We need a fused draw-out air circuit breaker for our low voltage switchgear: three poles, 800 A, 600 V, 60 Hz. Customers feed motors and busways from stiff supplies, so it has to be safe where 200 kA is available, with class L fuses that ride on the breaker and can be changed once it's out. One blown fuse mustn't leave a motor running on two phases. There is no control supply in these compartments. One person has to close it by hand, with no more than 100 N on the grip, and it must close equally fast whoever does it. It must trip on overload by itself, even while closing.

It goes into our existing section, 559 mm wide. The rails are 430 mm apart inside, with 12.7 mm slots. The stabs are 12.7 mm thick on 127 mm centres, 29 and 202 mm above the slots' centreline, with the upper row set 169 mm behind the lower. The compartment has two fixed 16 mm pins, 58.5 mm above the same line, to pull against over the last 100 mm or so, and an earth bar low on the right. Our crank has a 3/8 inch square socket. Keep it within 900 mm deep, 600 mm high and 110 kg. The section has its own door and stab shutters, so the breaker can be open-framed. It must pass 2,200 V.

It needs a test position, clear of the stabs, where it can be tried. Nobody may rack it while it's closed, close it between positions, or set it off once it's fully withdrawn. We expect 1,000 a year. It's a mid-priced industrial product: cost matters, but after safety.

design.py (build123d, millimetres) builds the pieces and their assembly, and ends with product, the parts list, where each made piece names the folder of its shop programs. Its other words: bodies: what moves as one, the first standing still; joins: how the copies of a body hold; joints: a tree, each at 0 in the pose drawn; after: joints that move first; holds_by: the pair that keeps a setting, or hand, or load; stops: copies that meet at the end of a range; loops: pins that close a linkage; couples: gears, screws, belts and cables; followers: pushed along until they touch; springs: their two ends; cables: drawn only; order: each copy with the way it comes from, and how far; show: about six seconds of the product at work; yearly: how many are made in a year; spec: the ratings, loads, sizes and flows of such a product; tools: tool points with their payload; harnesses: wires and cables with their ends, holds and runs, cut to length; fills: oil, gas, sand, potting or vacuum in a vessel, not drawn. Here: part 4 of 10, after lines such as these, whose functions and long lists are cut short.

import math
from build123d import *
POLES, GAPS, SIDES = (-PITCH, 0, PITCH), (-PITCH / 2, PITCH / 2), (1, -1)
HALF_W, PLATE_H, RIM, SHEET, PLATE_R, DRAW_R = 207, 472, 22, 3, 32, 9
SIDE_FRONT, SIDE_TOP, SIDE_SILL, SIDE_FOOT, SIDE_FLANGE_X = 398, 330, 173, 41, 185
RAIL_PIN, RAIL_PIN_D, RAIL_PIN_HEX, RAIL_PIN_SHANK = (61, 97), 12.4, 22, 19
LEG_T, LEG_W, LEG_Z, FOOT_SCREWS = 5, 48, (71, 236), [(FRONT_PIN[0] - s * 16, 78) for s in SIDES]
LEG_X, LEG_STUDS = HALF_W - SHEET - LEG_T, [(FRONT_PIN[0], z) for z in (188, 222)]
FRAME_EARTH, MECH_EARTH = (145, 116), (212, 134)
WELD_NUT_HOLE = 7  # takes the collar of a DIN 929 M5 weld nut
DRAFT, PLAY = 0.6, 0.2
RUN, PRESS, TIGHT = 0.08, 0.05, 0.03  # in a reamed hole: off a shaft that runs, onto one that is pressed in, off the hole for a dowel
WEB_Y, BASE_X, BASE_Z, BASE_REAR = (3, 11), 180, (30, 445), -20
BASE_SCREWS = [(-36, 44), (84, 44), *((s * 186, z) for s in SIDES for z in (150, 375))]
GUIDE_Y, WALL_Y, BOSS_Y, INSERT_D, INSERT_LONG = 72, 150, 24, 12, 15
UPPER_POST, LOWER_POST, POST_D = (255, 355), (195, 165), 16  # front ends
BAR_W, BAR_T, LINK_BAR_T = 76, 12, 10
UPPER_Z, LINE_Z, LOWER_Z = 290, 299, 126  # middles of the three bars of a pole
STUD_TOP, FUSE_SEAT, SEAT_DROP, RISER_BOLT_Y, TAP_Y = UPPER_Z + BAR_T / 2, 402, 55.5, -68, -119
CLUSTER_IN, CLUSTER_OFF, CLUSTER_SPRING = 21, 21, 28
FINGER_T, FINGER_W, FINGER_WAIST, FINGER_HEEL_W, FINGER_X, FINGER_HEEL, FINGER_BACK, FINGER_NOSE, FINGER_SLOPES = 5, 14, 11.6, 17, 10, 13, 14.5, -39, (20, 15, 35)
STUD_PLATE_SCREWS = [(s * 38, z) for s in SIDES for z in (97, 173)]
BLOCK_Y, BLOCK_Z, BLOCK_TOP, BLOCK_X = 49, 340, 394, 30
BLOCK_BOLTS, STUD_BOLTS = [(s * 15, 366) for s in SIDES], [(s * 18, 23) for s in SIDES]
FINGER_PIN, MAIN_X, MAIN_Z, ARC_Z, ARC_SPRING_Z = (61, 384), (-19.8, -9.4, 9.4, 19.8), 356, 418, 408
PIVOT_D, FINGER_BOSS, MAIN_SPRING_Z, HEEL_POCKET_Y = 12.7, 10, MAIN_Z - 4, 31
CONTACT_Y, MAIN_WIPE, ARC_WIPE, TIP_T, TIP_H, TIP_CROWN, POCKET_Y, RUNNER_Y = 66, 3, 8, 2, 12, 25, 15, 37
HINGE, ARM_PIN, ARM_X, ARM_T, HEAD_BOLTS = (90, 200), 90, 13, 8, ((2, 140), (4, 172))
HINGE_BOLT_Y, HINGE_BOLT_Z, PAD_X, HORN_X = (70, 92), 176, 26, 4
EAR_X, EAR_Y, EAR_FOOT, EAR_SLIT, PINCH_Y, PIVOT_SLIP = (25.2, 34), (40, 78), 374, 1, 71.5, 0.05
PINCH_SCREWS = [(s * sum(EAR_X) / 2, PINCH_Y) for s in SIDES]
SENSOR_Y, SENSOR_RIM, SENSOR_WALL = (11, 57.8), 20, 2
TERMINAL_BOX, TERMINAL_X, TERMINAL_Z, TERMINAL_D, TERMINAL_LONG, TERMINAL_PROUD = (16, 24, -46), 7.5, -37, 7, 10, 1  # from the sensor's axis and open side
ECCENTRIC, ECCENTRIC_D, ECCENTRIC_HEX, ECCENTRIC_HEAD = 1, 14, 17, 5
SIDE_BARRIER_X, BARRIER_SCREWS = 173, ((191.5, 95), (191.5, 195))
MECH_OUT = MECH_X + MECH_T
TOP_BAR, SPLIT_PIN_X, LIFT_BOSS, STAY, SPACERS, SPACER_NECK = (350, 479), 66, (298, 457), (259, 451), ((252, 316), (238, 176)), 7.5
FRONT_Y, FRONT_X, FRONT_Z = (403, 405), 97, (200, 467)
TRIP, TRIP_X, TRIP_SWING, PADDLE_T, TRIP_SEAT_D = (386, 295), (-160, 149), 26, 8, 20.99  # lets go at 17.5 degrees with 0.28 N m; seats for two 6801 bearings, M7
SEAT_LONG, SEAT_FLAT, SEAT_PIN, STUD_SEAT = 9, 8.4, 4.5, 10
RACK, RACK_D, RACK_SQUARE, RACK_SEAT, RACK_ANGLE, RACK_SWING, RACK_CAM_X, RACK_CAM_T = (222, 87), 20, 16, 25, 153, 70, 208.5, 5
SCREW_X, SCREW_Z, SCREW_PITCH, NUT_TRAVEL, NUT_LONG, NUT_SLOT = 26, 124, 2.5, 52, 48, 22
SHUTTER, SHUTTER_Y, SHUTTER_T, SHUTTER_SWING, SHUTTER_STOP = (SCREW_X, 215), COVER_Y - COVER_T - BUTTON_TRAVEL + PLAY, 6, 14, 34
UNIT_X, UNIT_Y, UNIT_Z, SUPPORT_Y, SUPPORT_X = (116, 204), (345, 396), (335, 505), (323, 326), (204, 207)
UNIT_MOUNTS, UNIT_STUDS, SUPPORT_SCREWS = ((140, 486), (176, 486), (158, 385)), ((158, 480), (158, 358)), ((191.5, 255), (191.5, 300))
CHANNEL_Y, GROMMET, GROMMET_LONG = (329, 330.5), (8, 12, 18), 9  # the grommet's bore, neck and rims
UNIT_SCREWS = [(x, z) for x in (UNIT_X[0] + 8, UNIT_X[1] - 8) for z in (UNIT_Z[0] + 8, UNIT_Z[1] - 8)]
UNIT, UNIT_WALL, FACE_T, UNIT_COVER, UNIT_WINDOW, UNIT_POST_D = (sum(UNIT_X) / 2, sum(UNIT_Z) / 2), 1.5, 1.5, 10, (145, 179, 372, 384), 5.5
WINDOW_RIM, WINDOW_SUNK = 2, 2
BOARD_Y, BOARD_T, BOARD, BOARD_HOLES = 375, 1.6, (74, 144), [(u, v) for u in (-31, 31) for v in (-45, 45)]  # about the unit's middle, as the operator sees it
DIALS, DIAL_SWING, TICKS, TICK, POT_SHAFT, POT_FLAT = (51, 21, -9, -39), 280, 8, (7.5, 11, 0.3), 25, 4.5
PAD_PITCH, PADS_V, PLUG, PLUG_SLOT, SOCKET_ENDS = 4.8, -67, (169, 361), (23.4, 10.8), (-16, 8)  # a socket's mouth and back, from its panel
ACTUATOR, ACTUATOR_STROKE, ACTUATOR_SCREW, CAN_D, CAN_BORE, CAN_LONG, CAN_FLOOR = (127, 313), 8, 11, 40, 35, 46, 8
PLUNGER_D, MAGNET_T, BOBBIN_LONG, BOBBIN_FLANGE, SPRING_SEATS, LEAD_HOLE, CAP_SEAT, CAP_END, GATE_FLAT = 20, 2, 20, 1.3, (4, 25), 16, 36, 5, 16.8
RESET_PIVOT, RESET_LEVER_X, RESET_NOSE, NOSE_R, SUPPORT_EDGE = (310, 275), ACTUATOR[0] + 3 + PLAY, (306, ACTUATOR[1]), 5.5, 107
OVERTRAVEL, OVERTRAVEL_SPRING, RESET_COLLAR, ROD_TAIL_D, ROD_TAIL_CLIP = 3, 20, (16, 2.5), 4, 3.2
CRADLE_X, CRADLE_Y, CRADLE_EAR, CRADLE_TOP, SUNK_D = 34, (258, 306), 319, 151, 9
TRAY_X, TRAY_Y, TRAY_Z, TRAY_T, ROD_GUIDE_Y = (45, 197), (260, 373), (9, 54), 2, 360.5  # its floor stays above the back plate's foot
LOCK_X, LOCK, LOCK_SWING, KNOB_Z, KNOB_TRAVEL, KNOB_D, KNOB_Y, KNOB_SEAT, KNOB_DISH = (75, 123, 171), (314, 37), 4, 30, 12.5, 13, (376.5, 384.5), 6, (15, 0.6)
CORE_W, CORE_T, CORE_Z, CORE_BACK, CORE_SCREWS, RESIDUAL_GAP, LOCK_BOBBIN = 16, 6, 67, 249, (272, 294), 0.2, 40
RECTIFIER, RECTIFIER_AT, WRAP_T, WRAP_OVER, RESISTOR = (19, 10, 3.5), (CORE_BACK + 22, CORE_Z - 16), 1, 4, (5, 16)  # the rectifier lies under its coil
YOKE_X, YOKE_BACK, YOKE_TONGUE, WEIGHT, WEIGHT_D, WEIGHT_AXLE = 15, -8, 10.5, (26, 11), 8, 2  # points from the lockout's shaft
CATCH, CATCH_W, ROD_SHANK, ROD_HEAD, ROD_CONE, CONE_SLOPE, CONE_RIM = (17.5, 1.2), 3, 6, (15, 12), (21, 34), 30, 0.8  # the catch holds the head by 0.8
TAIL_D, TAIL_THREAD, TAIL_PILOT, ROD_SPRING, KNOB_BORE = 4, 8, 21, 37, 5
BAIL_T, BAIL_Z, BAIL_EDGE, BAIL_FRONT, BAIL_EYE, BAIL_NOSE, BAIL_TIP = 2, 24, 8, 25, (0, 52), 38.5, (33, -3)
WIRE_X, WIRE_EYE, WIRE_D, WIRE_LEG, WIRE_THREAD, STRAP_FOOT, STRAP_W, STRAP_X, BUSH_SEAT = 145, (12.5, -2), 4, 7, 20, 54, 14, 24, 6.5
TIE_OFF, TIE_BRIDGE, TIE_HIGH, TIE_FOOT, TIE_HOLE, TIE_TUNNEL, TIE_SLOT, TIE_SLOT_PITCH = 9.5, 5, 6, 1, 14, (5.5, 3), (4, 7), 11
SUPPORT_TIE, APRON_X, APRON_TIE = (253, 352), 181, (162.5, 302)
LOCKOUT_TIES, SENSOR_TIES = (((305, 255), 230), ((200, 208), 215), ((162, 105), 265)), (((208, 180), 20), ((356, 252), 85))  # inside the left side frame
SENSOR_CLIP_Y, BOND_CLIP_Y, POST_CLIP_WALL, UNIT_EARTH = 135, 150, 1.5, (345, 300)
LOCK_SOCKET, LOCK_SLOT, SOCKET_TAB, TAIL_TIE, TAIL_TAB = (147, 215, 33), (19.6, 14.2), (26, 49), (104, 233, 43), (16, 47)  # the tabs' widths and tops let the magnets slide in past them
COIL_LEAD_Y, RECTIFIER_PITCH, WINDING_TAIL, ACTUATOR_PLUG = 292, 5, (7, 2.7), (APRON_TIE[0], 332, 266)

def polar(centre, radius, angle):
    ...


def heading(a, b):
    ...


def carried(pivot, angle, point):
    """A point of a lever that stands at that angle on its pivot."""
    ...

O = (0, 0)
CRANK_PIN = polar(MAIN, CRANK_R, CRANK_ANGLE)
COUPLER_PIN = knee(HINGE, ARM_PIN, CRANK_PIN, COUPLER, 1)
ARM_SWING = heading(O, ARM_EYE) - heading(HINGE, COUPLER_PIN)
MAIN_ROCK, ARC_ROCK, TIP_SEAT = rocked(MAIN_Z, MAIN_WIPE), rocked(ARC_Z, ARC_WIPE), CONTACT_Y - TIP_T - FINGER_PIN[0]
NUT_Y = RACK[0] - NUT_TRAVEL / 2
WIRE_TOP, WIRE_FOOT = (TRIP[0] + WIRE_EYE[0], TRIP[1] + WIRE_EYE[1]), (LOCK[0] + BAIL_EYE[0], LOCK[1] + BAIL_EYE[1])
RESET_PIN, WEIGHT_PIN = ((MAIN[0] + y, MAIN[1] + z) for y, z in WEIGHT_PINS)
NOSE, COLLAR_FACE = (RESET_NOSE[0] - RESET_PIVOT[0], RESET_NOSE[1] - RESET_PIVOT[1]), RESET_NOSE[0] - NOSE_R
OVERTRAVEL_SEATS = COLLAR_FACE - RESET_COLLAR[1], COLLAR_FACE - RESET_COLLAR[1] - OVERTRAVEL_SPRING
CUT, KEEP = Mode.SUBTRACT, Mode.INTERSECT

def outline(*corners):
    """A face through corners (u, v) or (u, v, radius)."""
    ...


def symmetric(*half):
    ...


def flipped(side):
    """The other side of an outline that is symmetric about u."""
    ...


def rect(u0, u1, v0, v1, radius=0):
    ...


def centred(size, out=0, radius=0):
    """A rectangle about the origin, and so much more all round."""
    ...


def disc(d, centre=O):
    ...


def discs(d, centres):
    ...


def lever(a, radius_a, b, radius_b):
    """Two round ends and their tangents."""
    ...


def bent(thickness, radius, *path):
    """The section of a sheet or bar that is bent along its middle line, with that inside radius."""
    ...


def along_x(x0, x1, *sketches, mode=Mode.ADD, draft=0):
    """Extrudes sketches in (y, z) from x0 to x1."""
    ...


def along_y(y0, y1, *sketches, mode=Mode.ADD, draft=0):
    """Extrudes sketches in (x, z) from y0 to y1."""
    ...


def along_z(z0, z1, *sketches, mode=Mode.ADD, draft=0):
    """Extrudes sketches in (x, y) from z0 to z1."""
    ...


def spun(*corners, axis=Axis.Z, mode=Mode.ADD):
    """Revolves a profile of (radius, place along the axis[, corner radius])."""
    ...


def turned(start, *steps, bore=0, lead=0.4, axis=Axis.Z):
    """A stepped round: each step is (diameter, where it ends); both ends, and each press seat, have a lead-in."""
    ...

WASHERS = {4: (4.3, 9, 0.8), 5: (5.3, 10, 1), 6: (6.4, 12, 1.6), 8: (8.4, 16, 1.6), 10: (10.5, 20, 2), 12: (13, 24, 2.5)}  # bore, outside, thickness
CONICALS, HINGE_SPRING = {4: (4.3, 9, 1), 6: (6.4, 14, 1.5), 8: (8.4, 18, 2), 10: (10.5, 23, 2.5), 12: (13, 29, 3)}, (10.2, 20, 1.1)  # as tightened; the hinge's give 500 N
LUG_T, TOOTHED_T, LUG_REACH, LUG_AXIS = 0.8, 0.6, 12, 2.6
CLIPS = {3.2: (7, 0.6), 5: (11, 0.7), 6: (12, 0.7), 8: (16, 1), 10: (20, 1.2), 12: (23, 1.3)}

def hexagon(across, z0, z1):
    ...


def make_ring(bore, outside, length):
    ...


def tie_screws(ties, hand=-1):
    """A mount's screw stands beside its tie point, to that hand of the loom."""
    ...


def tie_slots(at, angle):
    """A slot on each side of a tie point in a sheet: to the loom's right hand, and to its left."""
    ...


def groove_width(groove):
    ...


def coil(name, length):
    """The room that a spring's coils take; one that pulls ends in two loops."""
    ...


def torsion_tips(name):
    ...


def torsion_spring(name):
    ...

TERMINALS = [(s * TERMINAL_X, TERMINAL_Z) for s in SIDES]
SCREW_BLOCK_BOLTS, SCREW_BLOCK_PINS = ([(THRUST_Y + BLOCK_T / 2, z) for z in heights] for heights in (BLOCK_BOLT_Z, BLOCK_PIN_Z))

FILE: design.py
def shutter_stud(riveted):
    """Its tail is spun over behind the front plate."""
    plate, length = FRONT_Y[1] - FRONT_Y[0], SHUTTER_Y + SHUTTER_T + PLAY - FRONT_Y[1]
    tail = (-plate - 1.5, (8.5, -plate)) if riveted else (-plate - 3.2,)
    with BuildPart() as part:
        turned(*tail, (5.85, 0), (8 - RUN, length), (11, length + 2))
    return part.part


def make_shutter_stud():
    return shutter_stud(True)


def make_shutter_spacer():
    return make_ring(8.2, 14, SHUTTER_Y - PLAY - FRONT_Y[1])


# ---------------------------------------------------------------- trip unit and actuator
def make_unit_support():
    """Its apron parts the 600 V loom, which is tied behind it, from the actuator's leads and the unit's plug in front."""
    x, y, z, ear = sum(SUPPORT_X) / 2, sum(SUPPORT_Y) / 2, SIDE_TOP + SHEET / 2, RESET_LEVER_X - PLAY - SHEET / 2
    with BuildPart() as part:
        along_z(SIDE_TOP + 10, 487, bent(SHEET, SHEET, (x, 310), (x, y), (190, y)))
        along_x(*SUPPORT_X, outline((245, SIDE_TOP + 6), (314, SIDE_TOP + 6), (314, 487), (297, 487, 2), (297, 508, 3), (245, 508, 10)))
        tongue = (SUPPORT_EDGE, RESET_PIVOT[1] - 10, 4), (ear - 6, RESET_PIVOT[1] - 10), (ear - 6, 289, 2), (APRON_X, 289, 4), (APRON_X, SIDE_TOP + 10, 3)
        along_y(*SUPPORT_Y, outline(*tongue, (197, SIDE_TOP + 10), (197, 503, 3), (112, 503, 6), (112, 345, 5), (SUPPORT_EDGE, 335, 5)))
        along_y(245, 314, bent(SHEET, SHEET, (x, SIDE_TOP + 12), (x, z), (SIDE_FLANGE_X - 2, z)))
        along_z(RESET_PIVOT[1] - 10, RESET_PIVOT[1] + 10, bent(SHEET, SHEET, (112, y), (ear, y), (ear, RESET_PIVOT[0] - 10)))  # carries the reset lever
        along_y(*SUPPORT_Y, *discs(6, UNIT_MOUNTS), *discs(10, UNIT_STUDS), disc(8, ACTUATOR), *discs(4.5, [(ACTUATOR[0] + s * ACTUATOR_SCREW, ACTUATOR[1]) for s in SIDES]), mode=CUT)
        along_x(ear - SHEET, SUPPORT_X[1], disc(6.6, STAY), lever(polar(RESET_PIVOT, -1, 0), 2.6, polar(RESET_PIVOT, 1, 0), 2.6), mode=CUT)
        along_z(SIDE_TOP, SIDE_TOP + SHEET, *discs(5.5, SUPPORT_SCREWS), mode=CUT)
        along_y(*SUPPORT_Y, *tie_slots(APRON_TIE, 90), mode=CUT)
        along_x(*SUPPORT_X, *tie_slots(SUPPORT_TIE, 0), mode=CUT)
    return part.part


def make_unit_carrier():
    """Floats on three grommets; the unit's two studs are clipped into it."""
    web, thick, edge, (x0, x1) = sum(CHANNEL_Y) / 2, CHANNEL_Y[1] - CHANNEL_Y[0], UNIT_Y[0], (120, 200)
    with BuildPart() as part:
        along_z(UNIT_Z[0] + 10, UNIT_Z[1] - 9, bent(thick, thick, (x0, edge), (x0, web), (x1, web), (x1, edge)))
        along_y(*CHANNEL_Y, *discs(GROMMET[1], UNIT_MOUNTS), *discs(6.1, UNIT_STUDS), mode=CUT)
        along_x(x0 - 1, x0 + 1, rect(edge - 10, edge - 4, 375, 405, 1), disc(4, (edge - 6, 488)), mode=CUT)
    return part.part


def in_unit(u, v):
    return UNIT[0] - u, UNIT[1] + v


def make_grommet():
    (bore, neck, rim), groove = GROMMET, [y - SUPPORT_Y[1] for y in CHANNEL_Y]
    with BuildPart() as part:
        turned(0, (rim, groove[0]), (neck, groove[1]), (rim, GROMMET_LONG), bore=bore, lead=1)
    return part.part


def make_unit_stud():
    """Its shoulder on the case is z = 0."""
    clipped = UNIT_Y[0] - CHANNEL_Y[0]
    with BuildPart() as part:
        turned(-8, (5, -1.5), (3.8, 0), (11, 6), (6, clipped), (5, clipped + groove_width(5)), (6, clipped + 5))
    return part.part


def unit_post(top):
    length = top - UNIT_Y[0] - UNIT_WALL
    with BuildPart() as part:
        turned(0, (UNIT_POST_D, length))
        for start in (0, length - 12):
            along_z(start, start + 12, disc(3), mode=CUT)
    return part.part


def make_board_post():
    return unit_post(BOARD_Y)


def make_face_post():
    return unit_post(UNIT_Y[1] - FACE_T)


def unit_outline(inset=0):
    return rect(UNIT_X[0] + inset, UNIT_X[1] - inset, UNIT_Z[0] + inset, UNIT_Z[1] - inset, 3 - inset)


def round_window(margin):
    x0, x1, y0, y1 = UNIT_WINDOW
    return rect(x0 - margin, x1 + margin, y0 - margin, y1 + margin, 1 + margin)


def make_unit_case():
    (x0, x1), (z0, z1), (wide, deep), half = UNIT_X, UNIT_Z, PLUG_SLOT, UNIT_WALL / 2
    floor, rim, bend, seam = UNIT_Y[0] + half, UNIT_Y[1] - FACE_T, 2 * UNIT_WALL, UNIT_WALL + PLAY
    with BuildPart() as part:
        along_z(z0 + bend, z1 - bend, bent(UNIT_WALL, UNIT_WALL, (x0 + half, rim), (x0 + half, floor), (x1 - half, floor), (x1 - half, rim)))
        along_x(x0 + bend, x1 - bend, bent(UNIT_WALL, UNIT_WALL, (rim, z0 + half), (floor, z0 + half), (floor, z1 - half), (rim, z1 - half)))
        walls = *(rect(x, x + UNIT_WALL, z0, z1) for x in (x0, x1 - UNIT_WALL)), *(rect(x0 + seam, x1 - seam, z, z + UNIT_WALL) for z in (z0, z1 - UNIT_WALL))
        along_y(UNIT_Y[0] + bend + 1, rim, *walls)  # the walls close the corners
        along_y(UNIT_Y[0], floor + half, *discs(5.3, UNIT_STUDS), *discs(3.2, [*UNIT_SCREWS, *(in_unit(*p) for p in BOARD_HOLES)]), mode=CUT)
        along_z(z1 - UNIT_WALL, z1 - UNIT_WALL - WINDOW_SUNK, round_window(WINDOW_RIM + WINDOW_SUNK), draft=45)  # the window's sunk rim
        along_z(z1, z1 - WINDOW_SUNK, round_window(WINDOW_RIM + WINDOW_SUNK), draft=45, mode=CUT)
        along_z(z1 - UNIT_WALL - WINDOW_SUNK, z1, round_window(0), mode=CUT)
        along_z(z0, z0 + UNIT_WALL, Pos(PLUG) * rect(-wide / 2, wide / 2, -deep / 2, deep / 2), mode=CUT)
    return part.part


def panel_socket(slot, panel, deep):
    """Snaps into the slot of a panel whose outside is z = 0; its crimped contacts click in from the back."""
    mouth, back = SOCKET_ENDS
    with BuildPart() as part:
        along_z(mouth, 0, centred(slot, 0.7))
        along_z(0, back, centred(slot, -0.05))
        along_y(-2, 2, symmetric((slot[0] / 2 + 0.5, panel), (slot[0] / 2 - 0.1, panel + 4)))
        along_z(mouth, mouth + deep, centred(slot, -0.6), mode=CUT)
    return part.part


def make_unit_socket():
    """For a Mini-Fit plug, 2 x 5 ways at 4.2."""
    return panel_socket(PLUG_SLOT, UNIT_WALL, 9.6)


def make_lockout_socket():
    """For a Mega-Fit plug, 2 x 3 ways at 5.7."""
    return panel_socket(LOCK_SLOT, TRAY_T, 11.6)


def make_unit_inlay():
    """Stuck under the rim of the window in the case's top."""
    under = UNIT_Z[1] - UNIT_WALL - WINDOW_SUNK
    with BuildPart() as part:
        along_z(under - 0.5, under, round_window(WINDOW_RIM))
    return part.part


def make_trip_board():
    with BuildPart() as part:
        along_z(0, BOARD_T, rect(-BOARD[0] / 2, BOARD[0] / 2, -BOARD[1] / 2, BOARD[1] / 2))
        along_z(0, BOARD_T, *discs(3.2, BOARD_HOLES), *discs(2.2, [(0, v + s * 4.4) for v in DIALS for s in SIDES]), mode=CUT)
        along_z(0, BOARD_T, *discs(1.6, [(PAD_PITCH * (k - 3.5), PADS_V) for k in range(8)]), mode=CUT)
    return part.part


def make_potentiometer():
    with BuildPart() as part:
        along_z(0, 6, rect(-6, 6, -4.85, 4.85))
        along_z(6, 6.8, disc(7))
        along_z(2, 6.8, disc(4.05), mode=CUT)
    return part.part


def make_potentiometer_shaft():
    with BuildPart() as part:
        turned(2, (4, 6.8), (6, POT_SHAFT), lead=0)
        along_z(POT_SHAFT - 7, POT_SHAFT, rect(-4, 4, -4, 3 - POT_FLAT), mode=CUT)
    return part.part


def make_dial_knob():
    """On a 6 mm flatted shaft, whose end is z = 0; its nose points along +y."""
    with BuildPart() as part:
        along_z(-5, 1.8, lever(O, 5.2, (0, 6.4), 0.8), draft=DRAFT)
        along_z(-5, 0, (disc(6 - PRESS) & rect(-4, 4, 3 - POT_FLAT, 4)).face(), mode=CUT)
        along_z(1.8, 1.3, rect(-0.5, 0.5, 0, 6), draft=10, mode=CUT)
    return part.part


def dial_ticks():
    """Each tick's dial and angle, in (x, z)."""
    return [(in_unit(0, v), 90 + DIAL_SWING * (k / (TICKS - 1) - 0.5)) for v in DIALS for k in range(TICKS)]


def make_unit_face():
    front, (inner, outer, wide) = UNIT_Y[1], TICK
    with BuildPart() as part:
        along_y(front - FACE_T, front, unit_outline())
        along_y(front - FACE_T, front, *discs(3.2, UNIT_SCREWS), *discs(7, [in_unit(0, v) for v in DIALS]), mode=CUT)
        along_y(front - 0.3, front, *(Pos(dial) * Rot(0, 0, angle) * rect(inner, outer, -wide / 2, wide / 2) for dial, angle in dial_ticks()), mode=CUT)
    return part.part


def make_unit_cover():
    rear, front = UNIT_Y[1], UNIT_Y[1] + UNIT_COVER
    with BuildPart() as part:
        along_y(rear, front, unit_outline(-1), draft=2)
        fillet(part.faces().sort_by(Axis.Y)[-1].edges(), 2)
        along_y(rear, front - 2, unit_outline(1), draft=2, mode=CUT)
        along_y(rear, front - 1, *discs(6, UNIT_SCREWS), draft=-1)
        fillet(part.faces().filter_by(Plane.XZ).sort_by(Axis.Y)[-2].edges(), 0.6)
        along_y(front, rear, *discs(3.2, UNIT_SCREWS), draft=-1, mode=CUT)
    return part.part


def make_actuator_can():
    with BuildPart() as part:
        turned(0, (CAN_D, CAN_LONG), bore=6.1)
        along_z(CAN_FLOOR, CAN_LONG, disc(CAN_BORE), mode=CUT)
        along_z(CAN_FLOOR + BOBBIN_LONG, CAN_LONG, disc(CAP_SEAT), mode=CUT)
        along_z(SPRING_SEATS[0], CAN_FLOOR, disc(9.5), mode=CUT)
        along_z(0, CAN_FLOOR, *discs(4, [(s * ACTUATOR_SCREW, 0) for s in SIDES]), mode=CUT)
        along_x(0, CAN_D, disc(8, (0, LEAD_HOLE)), mode=CUT)
    return part.part


def make_lead_bush():
    with BuildPart() as part:
        turned(-2.5, (8 - RUN, 0), (10, 1.5), bore=6, lead=0)
    return part.part


def make_actuator_bobbin():
    """A flat on the flanges keeps the gate's vestige off the can."""
    bore, rim = PLUNGER_D / 2 + PLAY, CAN_BORE / 2 - 0.1
    flange = (bore + 0.15, 0), (rim, 0.2), (rim, 1.1), (bore + 1, BOBBIN_FLANGE, 0.4)
    flat = (GATE_FLAT - 0.1, 6), (rim + 1, 6)
    with BuildPart() as part:
        spun(*flange, *((r, BOBBIN_LONG - z, *radius) for r, z, *radius in flange[::-1]), (bore, BOBBIN_LONG / 2))
        along_z(0, BOBBIN_LONG, outline((GATE_FLAT, 0), *flat, *flipped(flat)), mode=CUT)
    return part.part


def make_actuator_coil():
    """900 turns, 20 ohms."""
    inner, outer, low, high = PLUNGER_D / 2 + PLAY + 1, GATE_FLAT, BOBBIN_FLANGE, BOBBIN_LONG - BOBBIN_FLANGE
    with BuildPart() as part:
        spun((inner, low, 0.5), (outer, low), (outer, high), (inner, high, 0.5))
    return part.part


def make_actuator_plunger():
    """The magnet holds it with 100 N against its spring, until the coil's pulse leaves only 35 N."""
    with BuildPart() as part:
        turned(CAN_FLOOR + MAGNET_T, (PLUNGER_D, CAN_LONG - CAP_END - ACTUATOR_STROKE), bore=6 - TIGHT)
        along_z(CAN_FLOOR, SPRING_SEATS[1], disc(9.5), mode=CUT)
    return part.part


def make_actuator_rod():
    """Its nose strikes the trip paddle; its tail carries the reset collar and the overtravel spring."""
    shoulder, clipped = COLLAR_FACE + OVERTRAVEL - SUPPORT_Y[1], OVERTRAVEL_SEATS[1] - WASHERS[ROD_TAIL_D][2] - SUPPORT_Y[1]
    groove = clipped - groove_width(ROD_TAIL_CLIP)
    with BuildPart() as part:
        turned(groove - 2, (ROD_TAIL_D, groove), (ROD_TAIL_CLIP, clipped), (ROD_TAIL_D, shoulder), (6, TRIP[0] - 3.5 - SUPPORT_Y[1]))
    return part.part


def make_reset_collar():
    """The reset lever draws the rod back through this collar and its spring; once the plunger lies on the magnet, the collar goes on alone."""
    rim, thick = RESET_COLLAR
    with BuildPart() as part:
        turned(0, (rim, thick), (6, thick + OVERTRAVEL_SPRING - OVERTRAVEL), bore=ROD_TAIL_D + 0.1, lead=0.3)
    return part.part


def make_overtravel_spring():
    return coil("Overtravel spring", OVERTRAVEL_SPRING)


def make_actuator_spring():
    return coil("Actuator spring", SPRING_SEATS[1] - SPRING_SEATS[0])


def make_actuator_cap():
    """Its sleeve leads the flux from the can into the plunger."""
    with BuildPart() as part:
        turned(CAN_FLOOR + BOBBIN_LONG, (CAP_SEAT + PRESS, CAN_LONG), bore=6.1)
        along_z(CAN_FLOOR, CAN_LONG - CAP_END, disc(PLUNGER_D + 0.5), mode=CUT)
    return part.part


def make_reset_lever():
    """As the breaker opens, the stop arm's pin wipes its foot forward, and its nose pushes the reset collar back. As it closes, the heavy tail drops the nose out of the collar's way."""
    face, low = RESET_PIN[0] - RESET_PIVOT[0] + 3, RESET_PIN[1] - RESET_PIVOT[1] - 9
    with BuildPart() as part:
        along_x(0, SHEET, lever(O, 8, NOSE, NOSE_R), lever(O, 9, (38, -6), 13))
        along_x(0, SHEET, outline((0, 6), (face, -3, 4), (face, low, 3), (face + 10, low, 5), (7, -3)))
        along_x(0, SHEET, disc(8.1), mode=CUT)
    return part.part


def make_lever_pin():
    """Clamped in a slot of the support: set so that, with the breaker open, the collar stands 3 off its shoulder."""
    grip = SHEET + 2 * PLAY
    with BuildPart() as part:
        hexagon(11, grip, grip + 3)
        turned(-10, (5, 0), (8 - RUN, grip + 1))
    return part.part


# ---------------------------------------------------------------- open-fuse lockout
CRADLE_FOOT, TRAY_FLOOR, CORE_HOLES = TRAY_Z[0] - SHEET, TRAY_Z[0] + TRAY_T, [(x, y) for x in LOCK_X for y in CORE_SCREWS]
CORE_PATH = (LOCK[0] + YOKE_BACK - RESIDUAL_GAP, CORE_Z), (CORE_BACK, CORE_Z), (CORE_BACK, TRAY_FLOOR + CORE_T / 2), (LOCK[0] + 5, TRAY_FLOOR + CORE_T / 2)
HEAD_FACE = LOCK[0] + CATCH[0] - CATCH_W / 2
HEAD_BACK, ROD_SEATS = HEAD_FACE - ROD_HEAD[1], (CORE_BACK + CORE_T / 2, CORE_BACK + CORE_T / 2 + ROD_SPRING)
GUIDE_EARS = LOCK_X[0] - YOKE_X - PLAY - TRAY_T, LOCK_X[2] + YOKE_X + PLAY + TRAY_T
BAIL_X = GUIDE_EARS[0] - PLAY - BAIL_T, GUIDE_EARS[1] + PLAY + BAIL_T
LOCK_CLIPS = BAIL_X[0] - PLAY - CLIPS[5][1], BAIL_X[1] + PLAY
WIRE_PATH = (-WIRE_LEG, 0), (WIRE_LEG, 0), (STRAP_X, STRAP_FOOT - 16), (STRAP_X, STRAP_FOOT + 11)


def bent_cradle():
    upper, lower, floor, side = MECH_OUT + SHEET / 2, CRADLE_X + SHEET / 2, CRADLE_FOOT + SHEET / 2, LEG_X - SHEET / 2
    (rear, front), ear = CRADLE_Y, CRADLE_EAR
    with BuildPart() as part:
        along_y(rear, ear, bent(SHEET, SHEET, (upper, CRADLE_TOP), (upper, 71), (lower, 49), (lower, floor), (side, floor), (side, 85)))
        along_z(0, CRADLE_TOP, outline((0, rear), (LEG_X, rear), (LEG_X, ear), (150, ear, 10), (110, front, 10), (0, front)), mode=KEEP)
        along_x(MECH_OUT, MECH_OUT + SHEET, *discs(6.6, SCREW_BLOCK_BOLTS), disc(NUT_SLOT, (NUT_Y + NUT_TRAVEL, SCREW_Z)), mode=CUT)
        along_x(LEG_X - SHEET, LEG_X, disc(WELD_NUT_HOLE, FOOT_SCREWS[0]), mode=CUT)
        along_z(CRADLE_FOOT, TRAY_Z[0], *discs(4.5, CORE_HOLES), mode=CUT)
    return part.part


def make_lockout_cradle():
    """Hangs from the left mechanism plate and the left leg."""
    cradle = bent_cradle()
    with BuildPart() as part:
        add(cradle)
        along_z(CRADLE_FOOT, CRADLE_FOOT + 2.5, *discs(SUNK_D, CORE_HOLES), draft=45, mode=CUT)
    return part.part

def make_lockout_tray():
    (x0, x1), (y0, y1), floor = TRAY_X, TRAY_Y, TRAY_FLOOR - TRAY_T / 2
    with BuildPart() as part:
        along_x(x0, x1, bent(TRAY_T, TRAY_T, (y0, floor), (y1 - TRAY_T / 2, floor), (y1 - TRAY_T / 2, TRAY_Z[1])))
        along_z(TRAY_Z[0], TRAY_FLOOR, rect(LEG_X - 2 * SHEET - 1, x1 + 5, y0 - 5, CRADLE_EAR + 2, 2), *discs(4.5, CORE_HOLES), mode=CUT)
        along_y(y1 - TRAY_T, y1, *discs(ROD_SHANK + 1, [(x, KNOB_Z) for x in LOCK_X]), *discs(3, [(134, 14), (86, 33)]), mode=CUT)
        cuts = Pos(LOCK_SOCKET[::2]) * centred(LOCK_SLOT[::-1]), tie_slots(TAIL_TIE[::2], 0)[0]
        for (x, y, _), (wide, top), cut in zip((LOCK_SOCKET, TAIL_TIE), (SOCKET_TAB, TAIL_TAB), cuts):  # two tabs, for the socket and for a tie
            along_x(x - wide / 2, x + wide / 2, bent(TRAY_T, TRAY_T, (y0, floor), (y + TRAY_T / 2, floor), (y + TRAY_T / 2, top)))
            along_y(y, y + TRAY_T, cut, mode=CUT)
    return part.part


def make_rod_guide():
    """Welded into the tray; its ears carry the lockout's shaft."""
    (x0, x1), web, half = GUIDE_EARS, ROD_GUIDE_Y + TRAY_T / 2, TRAY_T / 2
    with BuildPart() as part:
        along_z(TRAY_FLOOR, TRAY_Z[1] - 2, bent(TRAY_T, TRAY_T, (x0 + half, LOCK[0] - 8), (x0 + half, web), (x1 - half, web), (x1 - half, LOCK[0] - 8)))
        along_x(x0, x1, rect(LOCK[0] - 15, ROD_GUIDE_Y - 7, LOCK[1] + 8, 60, 3), disc(6.2, LOCK), mode=CUT)
        along_y(ROD_GUIDE_Y, ROD_GUIDE_Y + TRAY_T, *discs(ROD_SHANK + PLAY, [(x, KNOB_Z) for x in LOCK_X]), mode=CUT)
    return part.part


def make_lockout_core():
    """Its upper leg carries the coil; the lower one leads the flux back to the armature's foot. Its back guides the reset rod's tail and seats its spring."""
    with BuildPart() as part:
        along_x(-CORE_W / 2, CORE_W / 2, bent(CORE_T, CORE_T, *CORE_PATH))
        along_z(TRAY_FLOOR, TRAY_FLOOR + CORE_T, *discs(4, [(0, y) for y in CORE_SCREWS]), mode=CUT)
        along_y(CORE_BACK - CORE_T / 2, ROD_SEATS[0], disc(TAIL_D + PLAY, (0, KNOB_Z)), mode=CUT)
    return part.part


def round_core(out, radius=0):
    return rect(-CORE_W / 2 - out, CORE_W / 2 + out, -CORE_T / 2 - out, CORE_T / 2 + out, radius)


def make_lockout_bobbin():
    wide, high = CORE_W / 2 + 2, CORE_T / 2 + 2
    with BuildPart() as part:
        for s in SIDES:
            along_z(0, s * (high + 10), *(rect(-wide - 10, wide + 10, y, y + 2) for y in (0, LOCK_BOBBIN - 2)), draft=DRAFT)
        along_y(0, LOCK_BOBBIN, rect(-wide - 10.1, wide + 10.1, -high - 10, high + 10, 8), mode=KEEP)
        along_y(1, LOCK_BOBBIN - 1, symmetric((wide - 0.1, -high, 2), (wide, 0), (wide - 0.1, high, 2)))
        fillet(part.edges(Select.NEW), 0.5)
        for end in (0, LOCK_BOBBIN):
            along_y(LOCK_BOBBIN / 2, end, round_core(0.1), draft=-DRAFT, mode=CUT)
    return part.part


def make_lockout_coil():
    """4700 turns, 177 ohms, fed through a rectifier: it draws in from 50 V across its fuse, and the opening contacts cut it off. Below that it takes 6.5 W at most, and bears them for good."""
    with BuildPart() as part:
        along_y(2, LOCK_BOBBIN - 2, round_core(11.5, 11))
        along_y(2, LOCK_BOBBIN - 2, round_core(2, 2), mode=CUT)
        fillet([e for face in part.faces().filter_by(Plane.XZ) for e in face.inner_wires()[0].edges()], 0.6)
    return part.part


def make_coil_sleeve():
    """Shrunk over the bobbin's flanges: the winding is at line potential, and the cradle beside it earthed."""
    wide, high, lead = CORE_W / 2 + 12.1, CORE_T / 2 + 12, COIL_LEAD_Y - CORE_BACK - 1.5 * CORE_T
    with BuildPart() as part:
        along_y(-WRAP_OVER, LOCK_BOBBIN + WRAP_OVER, rect(-wide - WRAP_T, wide + WRAP_T, -high - WRAP_T, high + WRAP_T, 8 + WRAP_T))
        along_y(-WRAP_OVER, LOCK_BOBBIN + WRAP_OVER, rect(-wide, wide, -high, high, 8), mode=CUT)
        along_z(-high - WRAP_T, -high, disc(3, (0, lead)), mode=CUT)  # for the coil's leads
    return part.part


def make_coil_rectifier():
    with BuildPart() as part:
        along_z(-RECTIFIER[2], 0, rect(-RECTIFIER[0] / 2, RECTIFIER[0] / 2, 0, RECTIFIER[1]))
    return part.part


def make_lockout_shaft():
    with BuildPart() as part:
        turned(BAIL_X[0] - 3, *(step for x in LOCK_CLIPS for step in ((6, x), (5, x + groove_width(5)))), (6, BAIL_X[1] + 3), axis=Axis.X)
    return part.part


def make_lockout_sleeve():
    return make_ring(6.2, 13, LOCK_X[1] - LOCK_X[0] - 2 * (YOKE_X + PLAY))


def make_bail_spring():
    """Keeps the bail's fingers down before the cones."""
    return torsion_spring("Bail spring")


def catch_section(gap):
    half = (CATCH_W + gap) / 2
    return rect(-half, half, -half, half)


def make_lockout_armature():
    """As it stands when the coil has drawn it in: its catch has let the reset rod go."""
    back, cheek, foot, skirt = YOKE_BACK + 1, YOKE_X - 1, TRAY_FLOOR + CORE_T + 1.8 - LOCK[1], KNOB_Z - ROD_SHANK - LOCK[1]
    with BuildPart() as part:
        along_z(skirt, 30, bent(2, 2, (-cheek, 34), (-cheek, back), (cheek, back), (cheek, 34)))
        along_x(-YOKE_X, YOKE_X, outline((YOKE_BACK, skirt), (17, skirt, 10), (35, 22, 5.5), (20, 22, 4), (4, 18, 4), (YOKE_BACK, 18)), mode=KEEP)
        along_y(YOKE_BACK, YOKE_BACK + 2, rect(-YOKE_TONGUE, YOKE_TONGUE, 0, CORE_Z + CORE_T / 2 + 2 - LOCK[1], 1))
        along_x(-YOKE_TONGUE, YOKE_TONGUE, bent(2, 2, (back, 0), (back, foot), (4, foot)))  # lies close over the core at every angle
        along_y(YOKE_BACK, YOKE_BACK + 2, disc(ROD_SHANK + 2, (0, KNOB_Z - LOCK[1] - 0.3)), mode=CUT)  # the rod's tail passes here
        along_x(-YOKE_X, YOKE_X, disc(6.2), Rot(0, 0, LOCK_SWING) * Pos(CATCH) * catch_section(0.1), disc(WEIGHT_AXLE, carried(O, LOCK_SWING, WEIGHT)), disc(2.5, (17, 18)), mode=CUT)
    return part.part


def make_catch_bar():
    """Welded through the armature's cheeks; its sharp edge lets go within a short stroke, which keeps the magnet's gap at 2.3."""
    with BuildPart() as part:
        along_x(-YOKE_X, YOKE_X, catch_section(0))
    return part.part


def make_armature_weight():
    """Drops the catch before the rod's head as the knob is pushed."""
    return make_ring(WEIGHT_AXLE + 1, WEIGHT_D, 2 * (YOKE_X - 2 - PLAY))


def make_lockout_bail():
    """The cone of any one of the three reset rods lifts it by a finger."""
    (x0, x1), half = BAIL_X, BAIL_T / 2
    finger = (BAIL_FRONT - 2, BAIL_Z), (BAIL_NOSE - 9, BAIL_Z), (BAIL_NOSE, BAIL_Z - 6), (BAIL_NOSE, BAIL_TIP[1] + BAIL_NOSE - BAIL_TIP[0]), BAIL_TIP
    with BuildPart() as part:
        along_y(-7, BAIL_FRONT, bent(BAIL_T, BAIL_T, (x0 + half, -7), (x0 + half, BAIL_Z), (x1 - half, BAIL_Z), (x1 - half, -7)))
        along_x(x0, x1, outline((BAIL_EDGE, 30), (BAIL_EDGE, 15, 4), (-7, 5, 7), (-7, -7, 7), (BAIL_FRONT, -7, 4), (BAIL_FRONT, 30)), mode=KEEP)
        for x in LOCK_X:
            along_x(x - 5, x + 5, bent(BAIL_T, BAIL_T, *finger))
        along_x(x0, x1, disc(6.2), mode=CUT)
    return part.part


def make_bail_arm():
    """Welded onto the bail."""
    foot = BAIL_Z + BAIL_T
    with BuildPart() as part:
        along_y(-10, BAIL_FRONT, bent(BAIL_T, BAIL_T, (-14, foot), (0, foot), (0, BAIL_EYE[1] + 8)))
        along_x(-14, 1, outline((11, BAIL_Z), (11, 32, 4), (-10, 49.5, 5), (-0.5, 60.5, 5), (23, 37, 6), (23, BAIL_Z)), mode=KEEP)
        along_x(-1, 1, disc(BUSH_SEAT, BAIL_EYE), mode=CUT)
    return part.part


def make_bail_bush():
    with BuildPart() as part:
        turned(-PADDLE_T / 2, (10, -1), (BUSH_SEAT + RUN, 1.5), (BUSH_SEAT - 0.1, PADDLE_T / 2), bore=WIRE_D + 0.1)
    return part.part


def make_lockout_wire():
    """Pulls the strap down with 28 N, which bend its thread to 210 MPa; two nuts set the link's length."""
    with BuildPart() as part:
        with BuildLine() as path:
            FilletPolyline(*WIRE_PATH, radius=WIRE_D)
        sweep(Plane.YZ.offset(-WIRE_LEG) * disc(WIRE_D), path.line)
    return part.part


def make_lockout_strap():
    """The bail's eye is the origin; the strap's ear hangs on the pin of the trip shaft's paddle."""
    span, ear, web = round(math.dist(WIRE_FOOT, WIRE_TOP), 2), PADDLE_T / 2 + PLAY + 1, -8
    with BuildPart() as part:
        along_x(STRAP_X - STRAP_W / 2, STRAP_X + STRAP_W / 2, bent(2, 2, (STRAP_FOOT + 1, 6), (STRAP_FOOT + 1, web), (span + 6, web)))
        along_y(span - 6, span + 6, bent(2, 2, (STRAP_X, web), (ear, web), (ear, 6)))
        along_x(ear - 1, ear + 1, disc(3.1, (span, 0)), mode=CUT)
        along_y(STRAP_FOOT, STRAP_FOOT + 2, disc(WIRE_D + 0.5, (STRAP_X, 0)), mode=CUT)
        along_z(web - 1, web + 1, disc(5, (STRAP_X, STRAP_FOOT + 20)), mode=CUT)
    return part.part


def make_reset_knob():
    """Pressed onto the reset rod's knurled end, up to its shoulder."""
    (rear, front), stem = KNOB_Y, KNOB_D / 2
    with BuildPart() as part:
        spun((0, rear), (stem - 0.4, rear), (stem, rear + 0.4), (stem, front - 5, 3), (9, front - 2), (9, front, 1), (KNOB_DISH[0] / 2, front), (0, front - KNOB_DISH[1]), axis=Axis.Y)
        along_y(rear, rear + KNOB_SEAT, disc(KNOB_BORE), mode=CUT)
    return part.part


def make_reset_rod():
    """Its head waits behind the armature's catch. Let go, its spring drives the cone under the bail, which holds the breaker tripped until the knob is pushed."""
    base, nose, shank = ROD_CONE[0] / 2, LOCK[0] + ROD_CONE[1], ROD_SHANK / 2
    crest = nose - (base - shank) / math.tan(math.radians(CONE_SLOPE))
    with BuildPart() as part:
        turned(HEAD_BACK, (ROD_HEAD[0], HEAD_FACE), (2 * (LOCK[1] + CATCH[1] - KNOB_Z) - CATCH_W, crest), (ROD_SHANK, KNOB_Y[0]), (KNOB_BORE + PRESS, KNOB_Y[0] + KNOB_SEAT - 0.5), axis=Axis.Y)
        spun((0, crest - CONE_RIM), (base, crest - CONE_RIM), (base, crest), (shank, nose), (0, nose), axis=Axis.Y)
        along_y(HEAD_BACK, HEAD_BACK + TAIL_THREAD + 3, disc(TAIL_D), mode=CUT)
    return part.part


def make_rod_tail():
    """Screwed into the reset rod's head. It carries the spring and runs in the core, so that the cone lies between two guides; it is not magnetic."""
    shoulder, clipped = ROD_SEATS[0] + 2, ROD_SEATS[1] + WASHERS[ROD_SHANK][2]
    with BuildPart() as part:
        turned(shoulder - TAIL_PILOT, (TAIL_D, shoulder), (ROD_SHANK, clipped), (5, clipped + groove_width(5)), (ROD_SHANK, HEAD_BACK), (3, HEAD_BACK + 1.3), (TAIL_D, HEAD_BACK + TAIL_THREAD), axis=Axis.Y)
    return part.part


def make_rod_spring():
    return coil("Rod spring", ROD_SPRING)


# ---------------------------------------------------------------- every copy's place and body, in the order of assembly
LEFT, RIGHT, FRONT, REAR, UP, DOWN = (1, 0, 0), (-1, 0, 0), (0, 1, 0), (0, -1, 0), (0, 0, 1), (0, 0, -1)
PHASES = dict(zip("RCL", POLES))
PLACES, BODIES, JOINS, SPRINGS, BENCHES, LAID = {}, {"frame": []}, [], [], [[]], {}


def aim(way, *points, side=None):
    """Places with their z along the way."""
    return [Plane(origin=point, x_dir=side, z_dir=way).location for point in points]


def on(x, point, angle=0):
    return Pos(x, *point) * Rot(angle, 0, 0)


def toward(angle):
    return (0, *polar(O, 1, angle))


def coming(way, travel):
    return {} if way is None else {"in_place": way} if isinstance(way, str) else {"path": way} if isinstance(way, list) else {"from": list(way), "travel": travel}


def stand(piece, place, body="frame"):
    PLACES.setdefault(piece, []).append(place)
    name = f"{piece}-{len(PLACES[piece])}"
    BODIES.setdefault(body, []).append(name)
    return name


def fit(piece, places, way=None, travel=60, body="frame"):
    """One step of assembly. Gives the copy's name, or a list of names for a list of places."""
    names = [stand(piece, place, body) for place in (places if isinstance(places, list) else [places])]
    BENCHES[-1].append({"put": names, **coming(way, travel)})
    return names if isinstance(places, list) else names[0]


def fasten(piece, way, *points, travel=30, body="frame", side=None):
    """Bolts, nuts, washers and pins, which go on along their own axis."""
    return fit(piece, aim(way, *points, side=side), travel if isinstance(travel, list) else way, travel, body)


def washered(piece, washer, way, *points, **how):
    """A bolt or nut on a plain or conical washer."""
    size = int(washer.split()[-1].lstrip("M"))
    fasten(washer, way, *points, **how)
    thick = (WASHERS if washer.startswith("Washer") else CONICALS)[size][2]
    return fasten(piece, way, *(Vector(point) + Vector(way) * thick for point in points), **how)


def toothed(piece, way, *points, **how):
    """A screw or nut on a toothed washer, which locks it and bites through the finish."""
    fasten(f"Toothed lock washer {piece.split()[-1].partition('x')[0]}", way, *points, **how)
    return fasten(piece, way, *(Vector(point) + Vector(way) * TOOTHED_T for point in points), **how)


def earth_lug(lug, fastener, way, point, side, travel=30):
    """The toothed washer bites into the bare seat. Gives the lug's name."""
    stack = ("Toothed lock washer M5", 0), (lug, TOOTHED_T), (fastener, TOOTHED_T + LUG_T)
    return [fasten(piece, way, Vector(point) + Vector(way) * up, travel=travel, side=side)[0] for piece, up in stack][1]


def tie_mounts(fastener, way, seats):
    """Each seat is a screw's place and the side on which the bridge stands. Gives the mounts' names."""
    mounts = fit("Tie mount", [aim(way, point, side=side)[0] for point, side in seats], way, 30)
    fasten(fastener, way, *(Vector(point) + Vector(way) * TIE_FOOT for point, _ in seats))
    return mounts


def wall_seats(x, ties, hand=-1):
    return [((x, *stud), toward(angle - 90 * hand)) for stud, (_, angle) in zip(tie_screws(ties, hand), ties)]


def clip(groove, axis, way, *points, body="frame"):
    return fit(f"Clip {groove}", aim(axis, *points, side=-Vector(way)), way, 25, body)


def unit(way, travel, *parts):
    """Both parts of a bought unit, in one step."""
    names = [stand(*part) for part in parts]
    BENCHES[-1].append({"put": names, **coming(way, travel)})
    return names


def spring(piece, a, b, way, travel=30, side=None):
    """From (body, point) to (body, point)."""
    name = fit(piece, aim(Vector(b[1]) - Vector(a[1]), a[1], side=side)[0], way, travel, a[0])
    SPRINGS.append({"copy": name, "from": list(a), "to": list(b)})
    return name


def twisted(piece, place, bodies, way):
    """A torsion spring, with a leg on each body."""
    first, second = ([body, (place * Pos(tip)).position] for body, tip in zip(bodies, torsion_tips(piece)))
    SPRINGS.append({"copy": fit(piece, place, way, body=bodies[0]), "from": first, "to": second})


def join(kind, host, *others):
    JOINS.extend([other, host, kind] for other in others)


def aside():
    BENCHES.append([])


def bring(name, way=None, travel=100):
    steps = BENCHES.pop()
    BENCHES[-1] += [{"group": name, "steps": steps}, {"put": ["@" + name], **coming(way, travel)}]


def lay(harness):
    """That harness goes in now, after the step just taken."""
    LAID[harness] = BENCHES[-1][-1]["put"][-1]


def finger_cluster(at, up):
    """Two fingers above a stud and two below; the spring lies on the side that up gives."""
    near, far = (at if s * up > 0 else at * Rot(0, 180, 0) for s in SIDES)
    out, back = ([(0, 0, lift), (0, -150, 0)] for lift in (82 * up, -20 * up))
    for half, way in ((near, out), (far, back)):
        fit("Disconnect finger", [half * Pos(s * FINGER_X, 0, 0) for s in SIDES], way)  # the stab spreads them against their spring
        fit("Finger saddle", half, way)
    for piece, seat in (("Cluster spring", 2), ("Thick washer M8", 2 + CLUSTER_SPRING), ("Bolt M8x80", 6 + CLUSTER_SPRING)):
        fit(piece, near * Pos(0, 0, FINGER_BACK + seat), out)
    fit("Lock nut M8", far * Pos(0, 0, FINGER_BACK + 2), back)


def bell_with_blade(place, name):
    outward = tuple(place.y_axis.direction)
    aside()
    bell = fit("Fuse end", place)
    join("solder", bell, fit("Fuse blade", place, outward, 20))  # silver-brazed by induction
    bring(name, outward, 60)
    return bell


def fuse_tap(place, way):
    """A ring terminal with a fusible resistor, which keeps a fault in the lockout's loom or rectifier to 30 A, and then opens."""
    aside()
    terminal = fit("Ring terminal M5", place)
    resistor = fit("Tap resistor", place * Pos(5 + LUG_REACH, 0, LUG_AXIS) * Rot(0, 90, 0), tuple(place.x_axis.direction), 20)
    join("solder", terminal, resistor)
    bring(f"tap {len(PLACES['Tap resistor'])}", way, 30)
    return resistor


def spring_spigot(body, travel):
    """Driven from behind through the seat that was fitted last, into its spring."""
    place = PLACES["Spring seat"][-1] * Pos(7, 0, SEAT_LONG - SEAT_PIN)
    join("press", f"Spring seat-{len(PLACES['Spring seat'])}", *fasten("Spring pin 4x12", -place.x_axis.direction, place.position, travel=travel, body=body))


HOME = Location()
# Screws and nuts that have no toothed or conical washer, patch or second nut go in with medium thread locker; pivots, cam and latch are greased.

# The welded frame
back_plate = fit("Back plate", HOME)
side_frames = [fit(f"{hand} side frame", HOME, FRONT) for hand in ("Left", "Right")]
join("weld", back_plate, *side_frames)
for s, side in zip(SIDES, side_frames):
    join("weld", side, *fasten("Weld nut M5", DOWN, *((s * x, y, SIDE_TOP - SHEET) for x, y in BARRIER_SCREWS + SUPPORT_SCREWS * (s > 0)), travel=[(0, 0, -10), (-s * 60, 0, 0), (0, 0, 200)], side=FRONT))
    fasten("Rail pin", (s, 0, 0), (s * HALF_W, *RAIL_PIN))
    washered("Nut M12", "Washer M12", (-s, 0, 0), (s * (HALF_W - SHEET), *RAIL_PIN), travel=[(-s * 30, 0, 0), (0, 0, -130)])
    join("press", side, *fit("Racking bush", aim((s, 0, 0), (0, *RACK)), (-s, 0, 0), 20))
    join("weld", side, *fasten("Weld stud M8x16", (-s, 0, 0), *((s * (HALF_W - SHEET), *p) for p in LEG_STUDS)))
    fit("Front leg", Pos(s * (LEG_X + LEG_T / 2) - LEG_T / 2, 0, 0), (-s, 0, 0))
    washered("Nut M8", "Washer M8", (-s, 0, 0), *((s * LEG_X, *p) for p in (LEG_STUDS[1:] if s > 0 else LEG_STUDS)))  # the lower left nut goes on with the sensor loom's clip
join("weld", side_frames[1], *fasten("Weld stud M5x10", LEFT, (SHEET - HALF_W, *FRAME_EARTH)))  # both earth studs and their seats are masked in painting
WALL_SEATS = [wall_seats(HALF_W - SHEET, ties, hand) for ties, hand in ((LOCKOUT_TIES, -1), (SENSOR_TIES, 1))]
join("weld", side_frames[0], *fasten("Weld stud M5x10", RIGHT, (HALF_W - SHEET, *UNIT_EARTH), *(point for seats in WALL_SEATS for point, _ in seats)))
LOCKOUT_MOUNTS, SENSOR_MOUNTS = (tie_mounts("Nut M5", RIGHT, seats) for seats in WALL_SEATS)
fit("Earth shoe", HOME, LEFT)
fasten("Screw M5x16", RIGHT, *((-LEG_X - LEG_T, *p) for p in FOOT_SCREWS))
toothed("Nut M5", LEFT, *((SHEET - LEG_X, *p) for p in FOOT_SCREWS))

# The three poles on their base
aside()
base = fit("Pole base", HOME)
CONTACTS, TERMINAL_FACES = {}, {}
for phase, x in PHASES.items():
    pole, arm, link, mains, arcing = Pos(x, 0, 0), f"arm {phase}", f"coupler {phase}", f"main fingers {phase}", f"arcing finger {phase}"
    fit("Lower stud", Pos(x, 0, LOWER_Z), REAR, 130)
    aside()
    sensor = Pos(x, SENSOR_Y[0], LOWER_Z)
    core, winding = fit("Sensor core", sensor), fit("Sensor winding", sensor, "wound")
    sensor_case = fit("Sensor case", sensor, FRONT)
    join("glue", winding, core, sensor_case)  # potted in resin
    TERMINAL_FACES[phase] = [Vector(x + u, SENSOR_Y[0] + TERMINAL_BOX[1] + TERMINAL_PROUD, LOWER_Z + z) for u, z in TERMINALS]
    join("glue", sensor_case, *fit("Sensor terminal", aim(FRONT, *TERMINAL_FACES[phase], side=LEFT), REAR, 30))
    lay(f"Sensor tails {phase}")
    bring(f"sensor {phase}", FRONT, 150)
    aside()
    block = fit("Contact block", pole)
    for u in MAIN_X:
        spring("Main spring", ("frame", (x + u, POCKET_Y, MAIN_SPRING_Z)), (mains, (x + u, FINGER_PIN[0] - 6, MAIN_SPRING_Z)), FRONT, 65)
    for u in (*MAIN_X, 0):
        spring("Heel spring", ("frame", (x + u, HEEL_POCKET_Y, FINGER_PIN[1])), (mains if u else arcing, (x + u, FINGER_PIN[0] - FINGER_BOSS, FINGER_PIN[1])), FRONT, 50)
    tips = []
    for u, kind, body, rock, z in [(u, "Main", mains, MAIN_ROCK, MAIN_Z) for u in MAIN_X] + [(0, "Arcing", arcing, ARC_ROCK, ARC_Z)]:
        aside()
        tips.append((fit(f"{kind} finger", on(x + u, FINGER_PIN), body=body), fit(f"{kind} tip", on(x + u, FINGER_PIN, rock) * Pos(0, TIP_SEAT, z - FINGER_PIN[1]), FRONT, 10, body)))
        join("solder", *tips[-1])  # silver-brazed by induction
        if kind == "Arcing":
            join("press", tips[-1][0], *fasten("Drive stud 4x8", REAR, (x, FINGER_PIN[0], ARC_SPRING_Z), body=body))
            spring("Arcing spring", ("frame", (x, RUNNER_Y + 1.5, ARC_SPRING_Z)), (body, (x, FINGER_PIN[0], ARC_SPRING_Z)), REAR)
        bring(f"finger {phase}{len(tips)}", FRONT, 40)
    join("clamp", block, *fasten("Finger pivot", LEFT, (x - EAR_X[1], *FINGER_PIN), travel=75))
    washered("Cap screw M4x20", "Conical washer M4", UP, *((x + u, y, BLOCK_TOP) for u, y in PINCH_SCREWS), travel=60)
    bring(f"fixed contact {phase}", FRONT, 150)
    washered("Bolt M8x20", "Washer M8", REAR, *((x + u, WEB_Y[0], z) for u, z in BLOCK_BOLTS), travel=50)
    fit("Upper stud", Pos(x, 0, UPPER_Z), REAR, 80)
    washered("Bolt M8x30", "Conical washer M8", DOWN, *((x + u, y, STUD_TOP - BAR_T) for u, y in STUD_BOLTS), travel=[(0, 0, -40), (0, 160, 0)])
    fit("Arc runner", pole, UP, 80)
    washered("Bolt M8x16", "Conical washer M8", UP, *((x + u, y, BLOCK_TOP + 3) for u, y in STUD_BOLTS), travel=110)
    aside()
    swung = on(x, HINGE, -ARM_SWING)
    head = fit("Contact head", swung, body=arm)
    moving = [fit(piece, swung * Pos(0, CONTACT_Y + TIP_T - HINGE[0], z - HINGE[1]) * Rot(0, 0, 180), toward(180 - ARM_SWING), 10, arm) for piece, z in (("Moving tip", MAIN_Z), ("Arcing tip", ARC_Z))]
    join("solder", head, *moving)  # silver-brazed by induction
    for u, way in ((ARM_X, LEFT), (-ARM_X - ARM_T, RIGHT)):
        fit("Contact blade", Pos(u, 0, 0) * swung, way, 20, arm)
    cheek, eyes = ARM_X + ARM_T, [carried(HINGE, -ARM_SWING, p) for p in HEAD_BOLTS]
    fasten("Bolt M6x50", LEFT, *((x + cheek, *p) for p in eyes), travel=55, body=arm)
    washered("Nut M6", "Conical washer M6", RIGHT, *((x - cheek, *p) for p in eyes), body=arm)
    fit("Hinge post", pole, DOWN, 50)
    for s in SIDES:
        fasten("Disc spring 10", (s, 0, 0), (x + s * cheek, *HINGE))
    fasten("Hinge bolt", LEFT, (x + cheek + HINGE_SPRING[2], *HINGE), travel=75)
    fasten("Lock nut M10", RIGHT, (x - cheek - HINGE_SPRING[2], *HINGE))
    aside()
    fit("Coupler", on(x, COUPLER_PIN, heading(COUPLER_PIN, CRANK_PIN)), body=link)
    fit("Wipe eccentric", aim(LEFT, (x - ARM_X, *COUPLER_PIN), side=toward(90 - ARM_SWING)), RIGHT, 45, arm)
    bring(link, FRONT, 70)
    clamped = polar(COUPLER_PIN, ECCENTRIC, 90 - ARM_SWING)
    fasten("Eccentric bolt", LEFT, (x + cheek, *clamped), travel=60, body=arm)
    washered("Nut M8", "Conical washer M8", RIGHT, (x - cheek, *clamped), body=arm)
    bring(f"moving contact {phase}", FRONT, 160)
    washered("Bolt M8x20", "Washer M8", REAR, (x, WEB_Y[0], HINGE_BOLT_Z), travel=50)
    washered("Bolt M8x30", "Conical washer M8", DOWN, *((x, y, LOWER_Z - BAR_T / 2) for y in HINGE_BOLT_Y), travel=40)
    fit("Stud plate", Pos(x, BASE_REAR, 0), REAR)
    fasten("Tapping screw 4.2x13", REAR, *((x + u, BASE_REAR - 2, z) for u, z in STUD_PLATE_SCREWS))
    CONTACTS[phase] = {"block": block, "main": tips[0], "arcing": tips[-1], "moving": moving}
for piece, (_, z) in (("Upper post", UPPER_POST), ("Lower post", LOWER_POST)):
    fasten("Threaded insert M8", FRONT, *((x, BOSS_Y - INSERT_LONG, z) for x in GAPS), travel=240)
    fasten(piece, FRONT, *((x, BOSS_Y, z) for x in GAPS), travel=240)
bring("poles", FRONT, 520)
fasten("Screw M6x12", FRONT, *((x, WEB_Y[1], z) for x, z in BASE_SCREWS))

# The sensor loom is screwed on and tied while the frame is still open in front
SENSOR_SEATS = [face for faces in TERMINAL_FACES.values() for face in faces]
for piece, up in (("Ring terminal M4", 0), ("Conical washer M4", LUG_T), ("Screw M4x8", LUG_T + CONICALS[4][2])):
    fasten(piece, FRONT, *(seat + Vector(FRONT) * up for seat in SENSOR_SEATS), side=DOWN)
